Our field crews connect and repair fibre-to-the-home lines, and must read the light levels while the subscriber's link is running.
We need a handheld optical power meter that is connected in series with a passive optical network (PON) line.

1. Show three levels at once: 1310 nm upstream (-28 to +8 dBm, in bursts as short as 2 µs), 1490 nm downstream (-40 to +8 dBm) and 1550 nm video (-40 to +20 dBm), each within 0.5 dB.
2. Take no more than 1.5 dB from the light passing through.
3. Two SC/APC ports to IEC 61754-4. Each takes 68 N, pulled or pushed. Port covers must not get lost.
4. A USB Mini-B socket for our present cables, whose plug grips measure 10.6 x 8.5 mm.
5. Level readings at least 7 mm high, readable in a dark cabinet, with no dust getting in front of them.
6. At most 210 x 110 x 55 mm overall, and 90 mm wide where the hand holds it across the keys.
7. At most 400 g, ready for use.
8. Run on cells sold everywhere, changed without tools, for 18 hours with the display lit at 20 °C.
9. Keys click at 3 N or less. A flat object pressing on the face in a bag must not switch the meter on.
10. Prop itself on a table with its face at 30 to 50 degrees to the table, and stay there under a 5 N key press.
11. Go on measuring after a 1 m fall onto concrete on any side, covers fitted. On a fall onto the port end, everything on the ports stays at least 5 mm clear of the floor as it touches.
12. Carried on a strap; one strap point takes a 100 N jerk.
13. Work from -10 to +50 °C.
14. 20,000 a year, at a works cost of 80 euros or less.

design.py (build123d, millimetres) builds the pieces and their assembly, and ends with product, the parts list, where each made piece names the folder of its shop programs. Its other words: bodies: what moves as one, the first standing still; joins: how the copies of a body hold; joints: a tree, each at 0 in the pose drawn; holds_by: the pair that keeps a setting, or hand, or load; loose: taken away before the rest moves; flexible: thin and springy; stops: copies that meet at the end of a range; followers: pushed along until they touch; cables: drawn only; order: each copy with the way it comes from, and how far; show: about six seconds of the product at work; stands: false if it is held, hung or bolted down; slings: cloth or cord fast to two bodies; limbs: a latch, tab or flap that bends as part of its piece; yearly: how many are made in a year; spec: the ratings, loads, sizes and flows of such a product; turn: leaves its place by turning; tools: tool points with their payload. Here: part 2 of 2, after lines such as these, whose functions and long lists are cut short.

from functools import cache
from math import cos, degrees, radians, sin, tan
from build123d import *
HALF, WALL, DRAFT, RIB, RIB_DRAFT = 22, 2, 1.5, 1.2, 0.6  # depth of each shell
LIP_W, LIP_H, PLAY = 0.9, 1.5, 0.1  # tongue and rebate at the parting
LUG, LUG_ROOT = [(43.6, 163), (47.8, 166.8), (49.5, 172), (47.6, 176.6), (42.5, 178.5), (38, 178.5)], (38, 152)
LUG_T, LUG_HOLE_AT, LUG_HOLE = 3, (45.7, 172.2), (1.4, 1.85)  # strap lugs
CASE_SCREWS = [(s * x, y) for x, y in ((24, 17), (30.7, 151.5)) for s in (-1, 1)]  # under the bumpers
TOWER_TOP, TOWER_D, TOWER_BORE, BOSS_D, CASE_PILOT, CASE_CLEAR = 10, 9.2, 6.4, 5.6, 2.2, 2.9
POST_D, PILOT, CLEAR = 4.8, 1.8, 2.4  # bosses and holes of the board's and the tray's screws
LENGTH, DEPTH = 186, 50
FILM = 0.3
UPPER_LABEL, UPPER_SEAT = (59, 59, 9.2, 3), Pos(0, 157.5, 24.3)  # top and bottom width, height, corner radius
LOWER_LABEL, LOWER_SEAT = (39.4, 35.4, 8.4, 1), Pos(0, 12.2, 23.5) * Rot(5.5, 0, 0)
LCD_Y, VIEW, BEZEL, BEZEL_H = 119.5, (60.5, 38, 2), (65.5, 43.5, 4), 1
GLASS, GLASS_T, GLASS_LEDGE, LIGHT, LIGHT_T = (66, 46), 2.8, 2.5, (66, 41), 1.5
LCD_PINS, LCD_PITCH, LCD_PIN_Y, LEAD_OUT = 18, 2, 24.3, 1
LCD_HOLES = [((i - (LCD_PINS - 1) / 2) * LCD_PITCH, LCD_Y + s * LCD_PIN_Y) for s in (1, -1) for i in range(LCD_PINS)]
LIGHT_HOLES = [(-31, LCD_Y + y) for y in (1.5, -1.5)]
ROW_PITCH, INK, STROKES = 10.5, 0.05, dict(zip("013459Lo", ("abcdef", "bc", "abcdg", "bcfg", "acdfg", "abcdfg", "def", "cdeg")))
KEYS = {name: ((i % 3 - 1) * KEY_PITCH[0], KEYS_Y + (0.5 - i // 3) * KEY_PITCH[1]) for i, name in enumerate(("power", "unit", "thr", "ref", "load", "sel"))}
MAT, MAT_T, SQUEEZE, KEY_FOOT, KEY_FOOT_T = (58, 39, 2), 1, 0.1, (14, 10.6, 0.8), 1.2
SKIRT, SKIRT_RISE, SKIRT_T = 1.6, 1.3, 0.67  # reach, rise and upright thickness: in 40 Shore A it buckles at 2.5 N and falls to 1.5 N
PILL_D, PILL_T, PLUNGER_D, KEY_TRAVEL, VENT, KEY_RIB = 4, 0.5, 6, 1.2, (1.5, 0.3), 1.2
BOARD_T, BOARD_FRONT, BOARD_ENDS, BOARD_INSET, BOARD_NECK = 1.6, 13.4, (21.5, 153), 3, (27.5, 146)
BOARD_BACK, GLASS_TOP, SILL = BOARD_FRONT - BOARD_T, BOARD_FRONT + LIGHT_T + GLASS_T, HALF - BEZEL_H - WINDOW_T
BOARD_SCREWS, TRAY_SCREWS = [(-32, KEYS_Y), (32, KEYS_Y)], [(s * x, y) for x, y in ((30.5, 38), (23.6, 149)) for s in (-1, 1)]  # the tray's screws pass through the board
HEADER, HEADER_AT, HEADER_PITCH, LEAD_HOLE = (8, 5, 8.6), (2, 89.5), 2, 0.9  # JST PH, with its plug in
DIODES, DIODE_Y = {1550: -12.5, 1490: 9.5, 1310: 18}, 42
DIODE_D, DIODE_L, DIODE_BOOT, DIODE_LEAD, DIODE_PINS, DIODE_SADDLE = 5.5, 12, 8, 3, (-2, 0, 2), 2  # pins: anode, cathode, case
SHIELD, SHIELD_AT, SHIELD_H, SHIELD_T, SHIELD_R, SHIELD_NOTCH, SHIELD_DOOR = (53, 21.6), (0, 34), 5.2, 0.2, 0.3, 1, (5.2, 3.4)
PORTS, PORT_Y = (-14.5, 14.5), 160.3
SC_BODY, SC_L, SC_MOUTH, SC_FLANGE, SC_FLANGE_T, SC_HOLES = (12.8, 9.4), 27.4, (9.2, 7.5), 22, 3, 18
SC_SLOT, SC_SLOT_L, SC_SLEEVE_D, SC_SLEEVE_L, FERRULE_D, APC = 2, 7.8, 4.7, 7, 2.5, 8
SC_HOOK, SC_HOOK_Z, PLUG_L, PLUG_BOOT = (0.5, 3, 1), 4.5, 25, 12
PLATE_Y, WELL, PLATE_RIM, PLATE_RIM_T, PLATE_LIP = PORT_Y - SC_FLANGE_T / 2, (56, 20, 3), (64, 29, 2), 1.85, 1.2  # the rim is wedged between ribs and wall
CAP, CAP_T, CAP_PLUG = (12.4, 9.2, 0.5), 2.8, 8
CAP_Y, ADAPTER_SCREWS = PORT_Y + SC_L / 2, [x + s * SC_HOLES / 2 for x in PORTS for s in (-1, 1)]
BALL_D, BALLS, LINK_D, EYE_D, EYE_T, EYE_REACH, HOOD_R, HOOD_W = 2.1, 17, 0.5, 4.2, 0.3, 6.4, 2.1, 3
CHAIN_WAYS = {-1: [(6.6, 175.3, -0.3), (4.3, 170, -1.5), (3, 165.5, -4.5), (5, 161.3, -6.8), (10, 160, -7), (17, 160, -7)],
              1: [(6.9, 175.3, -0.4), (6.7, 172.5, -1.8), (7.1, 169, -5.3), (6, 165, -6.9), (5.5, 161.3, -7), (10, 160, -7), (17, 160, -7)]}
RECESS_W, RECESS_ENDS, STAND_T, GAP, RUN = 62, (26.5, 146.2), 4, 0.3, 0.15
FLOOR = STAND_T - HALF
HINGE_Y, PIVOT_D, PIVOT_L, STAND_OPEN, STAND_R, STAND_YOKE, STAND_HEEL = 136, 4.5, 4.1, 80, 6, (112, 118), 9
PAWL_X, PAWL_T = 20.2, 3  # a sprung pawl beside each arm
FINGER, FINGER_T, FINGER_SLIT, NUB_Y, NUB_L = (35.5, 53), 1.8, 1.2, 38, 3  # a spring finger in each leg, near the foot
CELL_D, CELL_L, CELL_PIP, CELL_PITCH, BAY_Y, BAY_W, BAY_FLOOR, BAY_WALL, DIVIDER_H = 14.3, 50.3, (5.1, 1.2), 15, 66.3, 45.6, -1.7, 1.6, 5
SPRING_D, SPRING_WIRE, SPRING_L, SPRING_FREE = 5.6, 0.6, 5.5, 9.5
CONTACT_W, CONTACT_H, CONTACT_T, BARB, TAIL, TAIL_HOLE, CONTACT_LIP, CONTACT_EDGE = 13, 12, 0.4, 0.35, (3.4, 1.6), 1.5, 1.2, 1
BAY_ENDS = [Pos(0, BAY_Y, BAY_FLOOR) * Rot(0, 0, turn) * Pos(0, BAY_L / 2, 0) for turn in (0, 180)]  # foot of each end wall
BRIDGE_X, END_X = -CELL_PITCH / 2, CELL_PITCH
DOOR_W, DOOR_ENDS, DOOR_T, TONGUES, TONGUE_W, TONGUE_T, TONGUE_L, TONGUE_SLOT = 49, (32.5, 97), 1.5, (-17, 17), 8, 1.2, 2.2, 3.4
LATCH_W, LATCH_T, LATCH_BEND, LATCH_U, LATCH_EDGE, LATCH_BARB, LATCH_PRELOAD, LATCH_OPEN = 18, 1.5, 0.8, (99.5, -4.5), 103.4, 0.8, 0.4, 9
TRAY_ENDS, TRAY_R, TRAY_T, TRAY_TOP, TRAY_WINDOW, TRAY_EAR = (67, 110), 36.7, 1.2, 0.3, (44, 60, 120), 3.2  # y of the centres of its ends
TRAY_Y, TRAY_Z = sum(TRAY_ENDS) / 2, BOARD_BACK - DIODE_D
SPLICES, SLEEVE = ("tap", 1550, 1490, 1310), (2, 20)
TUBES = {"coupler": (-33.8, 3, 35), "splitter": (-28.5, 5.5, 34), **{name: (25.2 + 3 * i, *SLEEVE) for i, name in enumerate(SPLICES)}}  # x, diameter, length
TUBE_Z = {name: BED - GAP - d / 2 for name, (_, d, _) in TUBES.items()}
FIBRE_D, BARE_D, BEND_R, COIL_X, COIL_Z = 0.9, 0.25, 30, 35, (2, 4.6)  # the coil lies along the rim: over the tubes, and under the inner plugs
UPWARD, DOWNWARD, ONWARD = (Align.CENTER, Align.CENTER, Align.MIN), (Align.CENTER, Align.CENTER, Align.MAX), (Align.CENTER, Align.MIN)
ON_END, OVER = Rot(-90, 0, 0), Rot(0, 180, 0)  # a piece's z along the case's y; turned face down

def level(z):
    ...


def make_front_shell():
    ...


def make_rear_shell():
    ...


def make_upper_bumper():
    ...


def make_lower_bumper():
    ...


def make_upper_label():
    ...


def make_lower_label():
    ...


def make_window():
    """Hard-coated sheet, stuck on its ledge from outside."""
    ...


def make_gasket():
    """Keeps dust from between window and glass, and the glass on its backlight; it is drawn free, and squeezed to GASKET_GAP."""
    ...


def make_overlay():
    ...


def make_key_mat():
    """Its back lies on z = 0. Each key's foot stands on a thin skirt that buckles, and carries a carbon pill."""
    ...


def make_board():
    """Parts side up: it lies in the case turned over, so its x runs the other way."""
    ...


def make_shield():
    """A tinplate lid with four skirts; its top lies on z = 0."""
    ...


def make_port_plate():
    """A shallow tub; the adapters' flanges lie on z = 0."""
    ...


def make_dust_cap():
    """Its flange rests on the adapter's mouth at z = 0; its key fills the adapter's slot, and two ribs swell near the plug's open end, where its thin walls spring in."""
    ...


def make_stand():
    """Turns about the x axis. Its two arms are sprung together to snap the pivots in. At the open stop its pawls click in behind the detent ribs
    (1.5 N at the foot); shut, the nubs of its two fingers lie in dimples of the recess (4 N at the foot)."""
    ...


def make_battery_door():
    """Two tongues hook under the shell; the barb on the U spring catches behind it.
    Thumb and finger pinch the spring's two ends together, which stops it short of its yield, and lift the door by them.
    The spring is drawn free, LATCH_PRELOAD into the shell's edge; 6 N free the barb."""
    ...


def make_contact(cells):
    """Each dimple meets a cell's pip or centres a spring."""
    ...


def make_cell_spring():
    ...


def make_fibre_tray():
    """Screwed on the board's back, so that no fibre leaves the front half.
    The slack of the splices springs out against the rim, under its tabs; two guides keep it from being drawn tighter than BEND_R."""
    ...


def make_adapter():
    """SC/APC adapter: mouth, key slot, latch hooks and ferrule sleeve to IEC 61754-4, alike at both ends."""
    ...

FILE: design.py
def make_inner_plug():
    """SC/APC plug to IEC 61754-4; its ferrule ends at z = 0."""
    grip = [v - 2 * PLAY for v in SC_MOUTH]
    with BuildPart() as plug:
        with BuildSketch(level(-PLUG_L)):
            RectangleRounded(*grip, 0.6)
        extrude(amount=PLUG_L - SC_FLANGE_T / 2)
        Hole(SC_SLEEVE_D / 2 + PLAY, SC_SLEEVE_L + 0.5)
        with Locations(*[(s * (SC_MOUTH[0] - SC_HOOK[0]) / 2, 0, -SC_HOOK_Z) for s in (-1, 1)]):
            Box(*(v + PLAY for v in SC_HOOK), mode=Mode.SUBTRACT)
        with Locations((0, -grip[1] / 2, SC_SLOT_L / 2 - SC_L / 2)):
            Box(SC_SLOT - 2 * PLAY, 1.6, SC_SLOT_L / 2)
        with Locations((0, 0, -PLUG_L / 2)):
            Cylinder(FERRULE_D / 2, PLUG_L)
        split(bisect_by=Plane.XY.rotated((APC, 0, 0)).offset(-2 * PLAY), keep=Keep.BOTTOM)
        with Locations((0, 0, -PLUG_L - PLUG_BOOT)):
            Cone(1.2, 2.8, PLUG_BOOT, align=UPWARD)
    return plug.part

def make_chain(side):
    """A ball chain with an eyelet at each end: from a cap, behind its adapter, to the outer screw of that adapter."""
    on_cap = Pos(side * PORTS[1], CAP_Y + CAP_T, 0) * ON_END * Rot(0, 0, 90 + 90 * side)
    on_flange = Pos(side * ADAPTER_SCREWS[-1], PLATE_Y + SC_FLANGE_T, 0) * ON_END * Rot(0, 0, 90)
    high, hood = BALL_D / 2 + EYE_T, EYE_REACH - HOOD_R + BALL_D / 2 + EYE_T + PLAY
    first, last = [(end * Pos(EYE_REACH, 0, high)).position for end in (on_cap, on_flange)]
    way = Edge.make_spline([first, *[Vector(side * x, y, z) for x, y, z in CHAIN_WAYS[side]], last])
    balls = [way @ (i / (BALLS - 1)) for i in range(BALLS)]
    with BuildPart() as eyelet:
        with BuildSketch(Plane.XZ):
            with Locations((hood, high)):
                Circle(HOOD_R)
                Circle(HOOD_R - EYE_T - 2 * PLAY, mode=Mode.SUBTRACT)
            Rectangle(2 * EYE_REACH, 2 * HOOD_R, align=(Align.MIN, Align.MIN), mode=Mode.INTERSECT)
        extrude(amount=HOOD_W / 2, both=True)
        with BuildSketch():
            Circle(EYE_D / 2)
            Rectangle(hood - HOOD_R / 2, HOOD_W, align=(Align.MIN, Align.CENTER))
            Circle(CLEAR / 2 - PLAY, mode=Mode.SUBTRACT)
        extrude(amount=EYE_T)
    with BuildPart() as chain:
        with Locations(*balls):
            Sphere(BALL_D / 2)
        add([Solid.make_cylinder(LINK_D / 2, (b - a).length, Plane(a, z_dir=b - a)) for a, b in zip(balls, balls[1:])])
        add([end * eyelet.part for end in (on_cap, on_flange)])
    return chain.part


def make_lcd_glass():
    with BuildPart() as glass:
        Box(*GLASS, GLASS_T / 2, align=UPWARD)
        Box(GLASS[0], GLASS[1] - 2 * GLASS_LEDGE, GLASS_T, align=UPWARD)
    return glass.part


def make_lcd_pins():
    y, grip, tip, t = LCD_PIN_Y, GLASS[1] / 2 - 1.5, -LIGHT_T - BOARD_T - LEAD_OUT, 0.3
    with BuildPart() as pin:
        with BuildSketch(Plane.YZ):
            Polygon((y - t / 2, tip), (y + t / 2, tip), (y + t / 2, GLASS_T / 2 + t), (grip, GLASS_T / 2 + t), (grip, GLASS_T / 2),
                    (GLASS[1] / 2, GLASS_T / 2), (GLASS[1] / 2, 0), (grip, 0), (grip, -t), (y - t / 2, -t), align=None)
        extrude(amount=t, both=True)
    with BuildPart() as pins:
        with Locations(*[Pos(x, 0, 0) * Rot(0, 0, 180 * (y < LCD_Y)) for x, y in LCD_HOLES]):
            add(pin.part)
    return pins.part


def digits(text, x, y, w, h, pitch, bar):
    """Seven-segment figures, the first one centred on x, y."""
    u, v = (w - bar) / 2, (h - bar) / 2
    bars = dict(a=(0, v), g=(0, 0), d=(0, -v), b=(u, v / 2), c=(u, -v / 2), e=(-u, -v / 2), f=(-u, v / 2))
    with BuildSketch() as figures:
        for i, figure in enumerate(text):
            for s in STROKES[figure]:
                with Locations((x + i * pitch + bars[s][0], y + bars[s][1])):
                    SlotOverall((2 * u if s in "agd" else v) - bar / 2, bar, rotation=0 if s in "agd" else 90)
    return figures.sketch


def make_lcd_wavelengths():
    with BuildPart() as segments:
        for row, nm in enumerate(sorted(DIODES)):
            extrude(digits(str(nm), -27.5, 9 - row * ROW_PITCH, 3.3, 5.8, 4.1, 0.5), INK)
    return segments.part


def make_lcd_readings():
    with BuildPart() as segments:
        with BuildSketch():
            add([digits("Lo", 7.2, 7.8 - row * ROW_PITCH, 4.9, 8.8, 7.7, 0.8) for row in range(3)])
            add(digits("0", 0.7, 15.7, 1.9, 3.3, 0, 0.3))
            with Locations((25, 15.6)):  # battery gauge
                RectangleRounded(5.5, 2.6, 0.4)
                Rectangle(4.9, 2, mode=Mode.SUBTRACT)
                with GridLocations(1.1, 0, 4, 1):
                    Rectangle(0.8, 1.4)
        extrude(amount=INK)
    return segments.part


def make_lcd_warnings():
    with BuildPart() as segments:
        with BuildSketch():
            with Locations((-26.3, 15.5)):  # timed switch-off
                Circle(1.8)
                Circle(1.4, mode=Mode.SUBTRACT)
                Rectangle(1.4, 2, align=ONWARD, mode=Mode.SUBTRACT)
                Rectangle(0.4, 2.1, align=ONWARD)
            with Locations(*[(25.6, 4.8 - row * ROW_PITCH) for row in range(3)]):  # fail marks
                for turn in (-45, 45):
                    Rectangle(2.6, 0.35, rotation=turn)
        extrude(amount=INK)
    return segments.part


def make_backlight():
    with BuildPart() as light:
        Box(*LIGHT, LIGHT_T, align=UPWARD)
        with Locations(*[(x, y - LCD_Y, -BOARD_T - LEAD_OUT) for x, y in LIGHT_HOLES]):
            Cylinder(0.3, BOARD_T + LEAD_OUT, align=UPWARD)
    return light.part

def make_photodiode():
    """Lies along y on the board's back at z = 0, with its leads bent into the board at the origin."""
    z = -DIODE_D / 2
    with BuildPart() as diode:
        with Locations(Pos(0, DIODE_LEAD, z) * ON_END):
            Cylinder(DIODE_D / 2, DIODE_L, align=UPWARD)
            with Locations((0, 0, DIODE_L)):
                Cone(2, 1, DIODE_BOOT, align=UPWARD)
        for x in DIODE_PINS:
            with BuildLine():
                FilletPolyline((x, DIODE_LEAD, z), (x, 0, z), (x, 0, BOARD_T + LEAD_OUT), radius=1)
            with BuildSketch(Plane((x, DIODE_LEAD, z), z_dir=(0, 1, 0))):
                Circle(0.25)
            sweep()
    return diode.part


def make_header():
    """JST PH header with the plug of the cell leads in it; it hangs from the board's back at z = 0."""
    with BuildPart() as header:
        Box(*HEADER[:2], HEADER[2] - 2, align=DOWNWARD)
        Box(HEADER[0] - 2, HEADER[1] - 1, HEADER[2], align=DOWNWARD)
    return header.part


def make_rod(d, length):
    with BuildPart() as rod:
        Cylinder(d / 2, length, align=UPWARD)
    return rod.part


def make_cell():
    with BuildPart() as cell:
        Cylinder(CELL_D / 2, CELL_L - CELL_PIP[1], align=UPWARD)
        chamfer(cell.edges().filter_by(GeomType.CIRCLE), 0.4)
        Cylinder(CELL_PIP[0] / 2, CELL_L, align=UPWARD)
    return cell.part


def make_screw(d, length):
    """Pan head screw for plastics, with a cross recess."""
    head, high = 1.9 * d, 0.83 * d
    with BuildPart() as screw:
        with BuildSketch(Plane.XZ):
            with BuildLine():
                Polyline((head / 2, high / 2), (head / 2, 0), (d / 2, 0), (d / 2, 0.8 * d - length), (0.1 * d, -length), (0, -length), (0, high), (head / 4, high))
                TangentArc((head / 4, high), (head / 2, high / 2), tangent=(1, 0))
            make_face()
        revolve(axis=Axis.Z)
        with Locations((0, 0, high)):
            for turn in (0, 90):
                Box(d, d / 4, high, rotation=(0, 0, turn), mode=Mode.SUBTRACT)
    return screw.part


UP = Rot(90, 0, 0)


def at(x=0, y=0, z=0):
    return UP * Pos(x, y, z)


def spot(x, y, z):
    return [x, -z, y]


CONTACTS = [UP * end * Rot(90, 0, 0) * Rot(0, 0, 180) for end in BAY_ENDS]  # z out of each end wall, y out of the bay
CELLS = [CONTACTS[end] * Pos(-x, CELL_D / 2, CONTACT_T) for end, x in ((1, END_X), (0, 0), (1, -CELL_PITCH))]  # seats of their springs

if __name__ == "__main__":
    adapter, plug, cap, diode, cell, spring = make_adapter(), make_inner_plug(), make_dust_cap(), make_photodiode(), make_cell(), make_cell_spring()
    bridge, end_contact, pill, sleeve = make_contact(2), make_contact(1), make_rod(PILL_D, PILL_T), make_rod(*SLEEVE)
    case_screw, board_screw, tray_screw, port_screw, cap_screw = make_screw(2.6, 10), make_screw(2.2, 6.5), make_screw(2.2, 16), make_screw(2, 8), make_screw(1.6, 4)
    lcd = at(0, LCD_Y, BOARD_FRONT + LIGHT_T)
    bed = {name: at(x, TRAY_Y - length / 2, TUBE_Z[name]) * ON_END for name, (x, d, length) in TUBES.items()}
    assembly = Compound(children=[
        UP * make_front_shell(),  # Front shell-1
        UP * make_rear_shell(),  # Rear shell-1
        UP * make_upper_bumper(),  # Upper bumper-1
        UP * make_lower_bumper(),  # Lower bumper-1
        UP * UPPER_SEAT * make_upper_label(),  # Upper label-1
        UP * LOWER_SEAT * make_lower_label(),  # Lower label-1
        at(z=HALF - FILM) * make_overlay(),  # Overlay-1
        at(z=SILL) * make_window(),  # Window-1
        at(z=GLASS_TOP) * make_gasket(),  # Gasket-1
        at(z=BOARD_FRONT) * make_key_mat(),  # Key mat-1
        *[at(*p, BOARD_FRONT + KEY_TRAVEL) * pill for p in KEYS.values()],  # Carbon pill
        at(z=BOARD_FRONT) * OVER * make_board(),  # Main board-1
        at(*SHIELD_AT, BOARD_BACK - SHIELD_H) * make_shield(),  # Shield-1
        at(*HEADER_AT, BOARD_BACK) * make_header(),  # Cell connector-1
        at(0, LCD_Y, BOARD_FRONT) * make_backlight(),  # Backlight-1
        lcd * make_lcd_glass(),  # LCD glass-1
        lcd * make_lcd_pins(),  # LCD pins-1
        lcd * Pos(0, 0, GLASS_T) * make_lcd_wavelengths(),  # LCD wavelength segments-1
        lcd * Pos(0, 0, GLASS_T) * make_lcd_readings(),  # LCD reading segments-1
        lcd * Pos(0, 0, GLASS_T) * make_lcd_warnings(),  # LCD warning segments-1
        at(DIODES[1310], DIODE_Y, BOARD_BACK) * diode,
        at(DIODES[1490], DIODE_Y, BOARD_BACK) * diode,
        at(DIODES[1550], DIODE_Y, BOARD_BACK) * diode,
        at(y=PLATE_Y) * ON_END * make_port_plate(),  # Port plate-1
        *[at(x, PORT_Y) * ON_END * adapter for x in PORTS],  # Adapter
        *[at(x, PORT_Y) * ON_END * plug for x in PORTS],  # Inner plug
        *[at(x, CAP_Y) * ON_END * cap for x in PORTS],  # Dust cap
        UP * make_chain(-1),  # Left chain-1
        UP * make_chain(1),  # Right chain-1
        UP * make_fibre_tray(),  # Fibre tray-1
        bed["coupler"] * make_rod(*TUBES["coupler"][1:]),  # Tap coupler-1
        bed["splitter"] * make_rod(*TUBES["splitter"][1:]),  # Wavelength splitter-1
        *[bed[name] * sleeve for name in SPLICES],  # Splice sleeve
        at(0, HINGE_Y, FLOOR) * make_stand(),  # Stand-1
        UP * make_battery_door(),  # Battery door-1
        *[end * Pos(-BRIDGE_X, 0, 0) * bridge for end in CONTACTS],  # Bridge contact
        *[end * Pos(-END_X, 0, 0) * end_contact for end in CONTACTS],  # End contact
        *[seat * spring for seat in CELLS],  # Cell spring
        *[seat * Pos(0, 0, SPRING_L) * cell for seat in CELLS],  # Cell
        *[at(*p, TOWER_TOP - WALL) * OVER * case_screw for p in CASE_SCREWS],  # Case screw
        *[at(*p, BOARD_BACK) * OVER * board_screw for p in BOARD_SCREWS],  # Board screw
        *[at(*p, TRAY_Z - TRAY_EAR) * OVER * tray_screw for p in TRAY_SCREWS],  # Tray screw
        *[at(x, PLATE_Y + SC_FLANGE_T + EYE_T * (abs(x) > PORTS[1])) * ON_END * port_screw for x in ADAPTER_SCREWS],  # Adapter screw
        *[at(x, CAP_Y + CAP_T + EYE_T) * ON_END * cap_screw for x in PORTS],  # Cap screw
    ])


def made(name, material, finish):
    return {name: {"folder": name.lower().replace(" ", "_"), "material": material, "finish": finish}}


def bought(name, sold_as, material, finish, grams):
    return {name: {"bought": sold_as, "material": material, "finish": finish, "grams": grams}}


def copies(name, count):
    return [f"{name}-{i + 1}" for i in range(count)]


def cable(d, finish, *stations):
    return {"d": d, "finish": finish, "through": [["frame", spot(*p), spot(*way)] for p, way in stations]}


def lane(name):
    return TUBES[name][0], TUBE_Z[name]


def tube_end(name, end, way):
    """Where a fibre meets the lower (-1) or upper (1) end of a tube, heading down or up."""
    return (TUBES[name][0], TRAY_Y + end * TUBES[name][2] / 2, TUBE_Z[name]), (0, way, 0)


def coil(way, *lanes):
    """Half turns round the tray's ends from one lane (x, z) to the next, heading down (-1) or up (1) at first. The upper ones lean, to pass under the inner plugs."""
    stations = []
    for (x0, z0), (x1, z1) in zip(lanes, lanes[1:]):
        x, z, r = (x0 + x1) / 2, (z0 + z1) / 2, abs(x0 - x1) / 2
        lean = (way > 0) * (COIL_Z[1] - z) / (r + WALL)
        centre, out, on = Vector(x, TRAY_ENDS[way > 0], z + lean * WALL), Vector(x0 - x, 0, z0 - z), Vector(0, way, lean) * r
        stations += [(tuple(centre + out * cos(a) + on * sin(a)), tuple((on * cos(a) - out * sin(a)).normalized())) for a in map(radians, (0, 60, 120, 180))]
        way = -way
    return stations


def swerve(start, end):
    """The middle of an S bend between two stations that head down."""
    step, lean = Vector(end[0]) - start[0], Vector(0, 0, start[1][2])
    return tuple(step / 2 + start[0] - lean * step.Y / 8), tuple(2 * step.normalized() * abs(step.normalized().Y) + (0, 1, 0) - lean / 2)


def through_fibre(side):
    """From an inner plug to one end of the coupler."""
    lanes = [*[RIGHT] * (side < 0), lane("coupler")]
    boot = (side * PORTS[1], PORT_Y - PLUG_L - PLUG_BOOT, 0), (0, -1, 0)
    turns = coil(-1, (side * (2 * BEND_R + GAP - abs(lanes[0][0])), COIL_Z[0]), *lanes)
    return [boot, swerve(boot, turns[0]), *turns, tube_end("coupler", -side, side)]


def lead(start, end, way):
    """From a tube to a splice, with a turn and a half of slack: 0.45 m, enough to reach a splicer."""
    return [tube_end(start, way, way), *coil(way, lane(start), RIGHT, LEFT, lane(end)), tube_end(end, way, -way)]


def pigtail(nm):
    """From a splice round the tray and through its window to the photodiode."""
    side = 1 if DIODES[nm] > 0 else -1
    tip = (DIODES[nm], DIODE_Y + DIODE_LEAD + DIODE_L + DIODE_BOOT, BOARD_BACK - DIODE_D / 2), (0, -1, 0)
    turns = coil(-side, lane(nm), LEFT, *[RIGHT] * (side < 0), (side * lane(SPLICES[0])[0], COIL_Z[0]))
    return [tube_end(nm, -side, -side), *turns, swerve(turns[-1], tip), tip]


# The left port takes the line from the exchange; its tap goes to the splitter. The right port's tap goes to the 1310 nm detector.
LEFT, RIGHT = (-COIL_X, COIL_Z[0]), (COIL_X, COIL_Z[0])
BARE = [lead("coupler", "tap", -1), lead("splitter", "tap", 1), lead("splitter", 1550, -1), lead("splitter", 1490, 1), lead("coupler", 1310, 1), *map(pigtail, DIODES)]
TAILS = [tuple((end * Pos(END_X, 0, TAIL[1] - TAIL[0] / 2)).position) for end in BAY_ENDS]
POLES = [((HEADER_AT[0] + s * HEADER_PITCH / 2, HEADER_AT[1], BOARD_BACK - HEADER[2]), (0, 0, 1)) for s in (1, -1)]
LEADS = [[(TAILS[0], (0, 1, 0)), ((16, 118, -8), (0, 1, 0)), ((9, 128, -8), (-1, 0, 0)), ((3, 118, -5), (0, -1, 0.3)), ((3, 98, 1), (0, -1, 0)), POLES[0]],  # each with a loop, to unplug it by
         [(TAILS[1], (0, -1, 0)), ((-22, 32.5, -4), (-1, 0, 0)), ((-27, 42, -8), (0, 1, 0)), ((-27, 100, -8), (0, 1, 0)), ((-9, 128, -8), (1, 0, 0)), ((1, 118, -5), (0, -1, 0.3)), ((1, 98, 1), (0, -1, 0)), POLES[1]]]
FRONT, BACK, ABOVE, BELOW, X = spot(0, 0, 1), spot(0, 0, -1), spot(0, 1, 0), spot(0, -1, 0), [1, 0, 0]
HINGE, DOOR_HINGE = spot(0, HINGE_Y, FLOOR), spot(0, DOOR_ENDS[0], FLOOR)
KEY_ARM = 30
KEY_DIP, CAP_OFF = degrees(KEY_TRAVEL / KEY_ARM), CAP_PLUG + 4
LCD_PARTS = ["LCD glass-1", "LCD pins-1", "LCD wavelength segments-1", "LCD reading segments-1", "LCD warning segments-1"]
TUBE_PARTS = ["Tap coupler-1", "Wavelength splitter-1", *copies("Splice sleeve", 4)]
DIODE_PARTS, DETECTOR = [f"Photodiode {nm}-1" for nm in DIODES], "InGaAs PIN photodiode, coaxial 5.5, case pin, 250 um G.657.A2 pigtail, with "
HANDS = ("left", -1), ("right", 1)
STAND_SPRINGS = {"pawl": (PAWL_X - GAP, PAWL_X + PAWL_T + GAP, STAND_YOKE[1] + 2, LENGTH),  # inner and outer x, root, tip
                 "finger": (RECESS_W / 2 - 2 * GAP - FINGER_T, RECESS_W / 2 + 1, FINGER[1] - 1, FINGER[0] - GAP)}
GREY, BLUE, LCD = "#6c6d72 plastic", "#5a70b4 rubber", "negative segment LCD glass 66 x 46, 4 x 32 segments, 36 pins at 2, 3.3 V"
product = {
    "name": "Handheld PON optical power meter",
    "yearly": 20000,
    "stands": False,
    "pieces": {
        **made("Front shell", "ABS", GREY), **made("Rear shell", "ABS", GREY), **made("Stand", "PC", GREY), **made("Battery door", "ABS", GREY),
        **made("Port plate", "ABS", GREY), **made("Fibre tray", "ABS", "black plastic"), **made("Dust cap", "PP", "#4c9c50 plastic"),
        **made("Upper bumper", "silicone", BLUE), **made("Lower bumper", "silicone", BLUE), **made("Key mat", "silicone", "#8f9bd2 rubber"),
        **made("Upper label", "PC", "#f4f5f8 plastic"), **made("Lower label", "PC", "#e4e6ec plastic"), **made("Overlay", "PC", "#bcbdcb plastic"), **made("Window", "PC", "clear"),
        **made("Gasket", "foam", "black foam"),
        **made("Main board", "FR4", "green"), **made("Shield", "steel DC01", "tin"),
        **made("Bridge contact", "brass C260", "nickel"), **made("End contact", "brass C260", "nickel"), **made("Cell spring", "spring steel", "nickel"),
        **bought("Adapter", "SC/APC simplex flanged fibre adapter, metal body, zirconia sleeve", "zinc", "nickel", 7),
        **bought("Inner plug", "SC/APC plug with sprung ferrule, for G.657.A2 fibre in 0.9 mm tube", "PBT", "#4c9c50 plastic", 2),
        **{name: {"bought": "ball chain 2.1 mm, 17 balls, with two eyelets", "material": "stainless steel", "finish": "steel", "grams": 0.6, "flexible": True} for name in ("Left chain", "Right chain")},
        **bought("Tap coupler", "fused 2 x 2 fibre coupler 80:20, 1260 to 1620 nm, 250 um G.657.A2 leads, 3 x 35", "stainless steel", "steel", 1.5),
        **bought("Wavelength splitter", "thin-film fibre WDM 1490/1550 nm, 250 um G.657.A2 leads, 5.5 x 34", "stainless steel", "steel", 3),
        **bought("Splice sleeve", "fibre splice protection sleeve 2 x 20", "polyolefin", "white plastic", 0.2),
        **bought("Photodiode 1310", DETECTOR + "1310 nm bandpass filter", "stainless steel", "steel", 2),
        **bought("Photodiode 1490", DETECTOR + "1490 nm bandpass filter", "stainless steel", "steel", 2),
        **bought("Photodiode 1550", DETECTOR + "1550 nm bandpass filter and 10 dB attenuator", "stainless steel", "steel", 2),
        **bought("Cell connector", "JST PH 2-pole surface-mount header with crimp plug, 2 A", "PA6", "white plastic", 0.4),
        **bought("Carbon pill", "conductive carbon pill 4 x 0.5", "conductive rubber", "black rubber", 0.01),
        **bought("Backlight", "white LED backlight panel 66 x 41 x 1.5, 30 mA", "acrylic", "white plastic", 5),
        **bought("LCD glass", LCD, "glass", "#242426 paint", 20), **bought("LCD pins", LCD, "tinned bronze", "tin", 1),
        **bought("LCD wavelength segments", LCD, "polariser film", "#4fe0d0, lit", 0.004),
        **bought("LCD reading segments", LCD, "polariser film", "white, lit", 0.004),
        **bought("LCD warning segments", LCD, "polariser film", "#e02828, lit", 0.0006),
        "Cell": {"bought": "CELL AA"}, "Case screw": {"bought": "TAPPING 2.6x10"}, "Board screw": {"bought": "TAPPING 2.2x6.5"},
        "Tray screw": {"bought": "TAPPING 2.2x16"}, "Adapter screw": {"bought": "TAPPING 2x8"}, "Cap screw": {"bought": "TAPPING 1.6x4"},
    },
    "bodies": {"frame": ["Rear shell-1"], "stand": ["Stand-1"], "left cap": ["Dust cap-1", "Cap screw-1"], "right cap": ["Dust cap-2", "Cap screw-2"]},
    "joins": [
        *[[film, "Front shell-1", "glue"] for film in ("Window-1", "Gasket-1", "Overlay-1", "Upper label-1", "Lower label-1")],
        *[[part, LCD_PARTS[0], "glue"] for part in LCD_PARTS[1:]],
        *[["Key mat-1", pill, "overmould"] for pill in copies("Carbon pill", 6)],
        *[[part, "Main board-1", "solder"] for part in ("LCD pins-1", "Backlight-1", "Shield-1", "Cell connector-1", *DIODE_PARTS)],
        ["Backlight-1", "Main board-1", "glue"],  # adhesive film
        *[[tube, "Fibre tray-1", "glue"] for tube in TUBE_PARTS[:2]],  # the two steel tubes are clipped down into beads of neutral-cure silicone
        *[[tube, "Fibre tray-1", "snap"] for tube in TUBE_PARTS],
        *[[plug, adapter, "snap"] for plug, adapter in zip(copies("Inner plug", 2), copies("Adapter", 2))],
        *[[contact, "Rear shell-1", "press"] for contact in copies("Bridge contact", 2) + copies("End contact", 2)],  # only the two barbs grip, 0.2 deep each
        *[[spring, contact, "solder"] for spring, contact in zip(copies("Cell spring", 3), ("End contact-2", "Bridge contact-1", "Bridge contact-2"))],
        ["Battery door-1", "Rear shell-1", "snap"],
        # The bumpers are stretched over the lugs and label pads, which then lock them, and the ribs of their wings are pressed into the shells' slots
        ["Upper bumper-1", "Front shell-1", "snap"], ["Lower bumper-1", "Front shell-1", "snap"],
        ["Stand-1", "Rear shell-1", "snap"]],
    "joints": [
        {"name": "stand", "type": "hinge", "on": "frame", "moves": "stand", "at": HINGE, "axis": X, "range": [0, STAND_OPEN], "holds_by": ["Rear shell-1", "Stand-1"]},
        *[{"name": name, "type": "slide", "on": "frame", "moves": name, "at": spot(x, CAP_Y, 0), "axis": ABOVE, "range": [0, CAP_OFF], "loose": True, "holds_by": [f"Dust cap-{i}", f"Adapter-{i}"]}
          for i, name, x in zip((1, 2), ("left cap", "right cap"), PORTS)]],
    "limbs": [
        {"name": "latch", "of": "Battery door-1", "box": [[-LATCH_W, LATCH_U[0], -HALF], [LATCH_W, LATCH_EDGE + 2, LATCH_U[1]]], "at": spot(0, LATCH_U[0] + LATCH_T, LATCH_U[1]), "axis": [-1, 0, 0], "range": [0, LATCH_OPEN]},
        *[{"name": f"{hand} {name}", "of": "Stand-1", "box": [[min(s * x0, s * x1), min(root, tip) - HINGE_Y, -2 * STAND_T], [max(s * x0, s * x1), max(root, tip) - HINGE_Y, STAND_T]],
           "at": spot(s * (x0 + x1) / 2, root, FLOOR - STAND_T / 2), "axis": spot(0, 0, -s), "range": [0, 3.3]} for hand, s in HANDS for name, (x0, x1, root, tip) in STAND_SPRINGS.items()],
        *[{"name": name, "of": "Key mat-1", "box": [[x - KEY_FOOT[0] / 2 - PLAY, y - KEY_FOOT[1] / 2 - PLAY, KEY_TRAVEL], [x + KEY_FOOT[0] / 2 + PLAY, y + KEY_FOOT[1] / 2 + PLAY, HALF]],
           "at": spot(x, y - KEY_ARM, BOARD_FRONT + MAT_T + SKIRT_RISE), "axis": [-1, 0, 0], "range": [0, KEY_DIP], "with": [pill]} for (name, (x, y)), pill in zip(KEYS.items(), copies("Carbon pill", 6))]],
    "followers": [{"joint": f"{hand} {name}", "between": [f"{hand} {name}", "Rear shell-1"], "toward": -1} for hand, _ in HANDS for name in STAND_SPRINGS],
    "stops": [*[{"joint": "stand", "at": end, "between": ["Stand-1", "Rear shell-1"]} for end in (0, STAND_OPEN)],
              *[{"joint": name, "at": KEY_DIP, "between": [pill, "Main board-1"]} for name, pill in zip(KEYS, copies("Carbon pill", 6))]],
    "slings": [["Left chain-1", "frame", "left cap"], ["Right chain-1", "frame", "right cap"]],

    "cables": [*[cable(FIBRE_D, "yellow plastic", *through_fibre(side)) for side in (-1, 1)], *[cable(BARE_D, "white plastic", *way) for way in BARE],
               cable(1.2, "red plastic", *LEADS[0]), cable(1.2, "black plastic", *LEADS[1])],
    "order": [  # the fibres are spliced and coiled on the finished front half; only the plug of the cell leads joins it to the rear half
        {"group": "board", "steps": [
            {"put": ["Main board-1"]}, {"put": ["Cell connector-1", *DIODE_PARTS], "from": BACK, "travel": 10}, {"put": ["Shield-1"], "from": BACK, "travel": 10},
            {"put": ["Backlight-1"], "from": FRONT, "travel": 10}, {"put": LCD_PARTS, "from": FRONT, "travel": 10}]},
        {"group": "keys", "steps": [{"put": copies("Carbon pill", 6)}, {"put": ["Key mat-1"], "from": FRONT, "travel": 10}]},
        {"group": "ports", "steps": [
            {"put": ["Port plate-1"]}, {"put": copies("Adapter", 2), "from": ABOVE, "travel": 25}, {"put": copies("Inner plug", 2), "from": BELOW, "travel": 20},
            {"put": copies("Dust cap", 2) + ["Adapter screw-2", "Adapter screw-3"], "from": ABOVE, "travel": 25}, {"put": ["Left chain-1", "Right chain-1"], "from": ABOVE, "travel": 25},
            {"put": ["Adapter screw-1", "Adapter screw-4"] + copies("Cap screw", 2), "from": ABOVE, "travel": 30}]},
        {"group": "front", "steps": [
            {"put": ["Front shell-1"]}, {"put": ["Window-1"], "from": FRONT, "travel": 10}, {"put": ["Gasket-1"], "from": BACK, "travel": 30}, {"put": ["@keys"], "from": BACK, "travel": 30},
            {"put": ["@board"], "from": BACK, "travel": 30}, {"put": copies("Board screw", 2), "from": BACK, "travel": 30},
            {"put": ["Fibre tray-1"], "from": BACK, "travel": 30}, {"put": copies("Tray screw", 4), "from": BACK, "travel": 30},
            {"put": TUBE_PARTS, "from": BACK, "travel": 15}, {"put": ["@ports"], "from": BACK, "travel": 30}]},
        {"group": "contacts", "steps": [
            {"put": copies("Bridge contact", 2) + copies("End contact", 2)},
            {"put": ["Cell spring-1", "Cell spring-3"], "from": ABOVE, "travel": 10}, {"put": ["Cell spring-2"], "from": BELOW, "travel": 10}]},
        {"put": ["Rear shell-1"]}, {"put": ["@contacts"], "from": BACK, "travel": 30},
        {"put": ["Stand-1"], "from": BACK, "travel": 15}, {"put": ["@front"], "from": FRONT, "travel": 30}, {"put": copies("Case screw", 4), "from": BACK, "travel": 45},
        {"put": ["Upper bumper-1"], "from": ABOVE, "travel": 70}, {"put": ["Lower bumper-1"], "from": BELOW, "travel": 70},
        {"put": ["Overlay-1", "Upper label-1", "Lower label-1"], "from": FRONT, "travel": 10},
        {"put": copies("Cell", 3), "from": BACK, "travel": 25},
        {"put": ["Battery door-1"], "turn": {"at": DOOR_HINGE, "axis": [-1, 0, 0], "angle": 70}, "from": BACK, "travel": 15}],
    "show": [{"move": {"stand": STAND_OPEN}, "seconds": 1.2}, {"move": {"left cap": CAP_OFF, "right cap": CAP_OFF}, "seconds": 1},
             {"move": {"power": KEY_DIP}, "seconds": 0.4}, {"move": {"power": 0}, "light": True, "seconds": 1.2},
             {"move": {"thr": KEY_DIP}, "seconds": 0.4}, {"move": {"thr": 0}, "seconds": 0.4}, {"move": {"ref": KEY_DIP}, "seconds": 0.4}, {"move": {"ref": 0}, "seconds": 0.6}],
    "spec": {"size": [2 * LUG[2][0], DEPTH, LENGTH], "grams": 350, "volts": 4.5, "watts": 0.35, "run_hours": 18,
             "loads": [{"on": "Adapter-1", "newtons": 68, "way": ABOVE}, {"on": "Adapter-2", "newtons": 68, "way": BELOW},  # proof load of an SC plug
                       {"on": "Rear shell-1", "newtons": 100, "way": ABOVE, "at": spot(LUG_HOLE_AT[0], LUG_HOLE_AT[1] + LUG_HOLE[1], -LUG_T / 2)}],  # the meter caught by its strap
             "mates": [["Adapter-1", "SC/APC adapter IEC 61754-4"], ["Adapter-2", "SC/APC adapter IEC 61754-4"], ["Main board-1", "USB Mini-B socket"]],
             "swap": {"pull": BACK, "grip": "Battery door-1", "release": "latch", "tools": False}},  # a change of cells
}
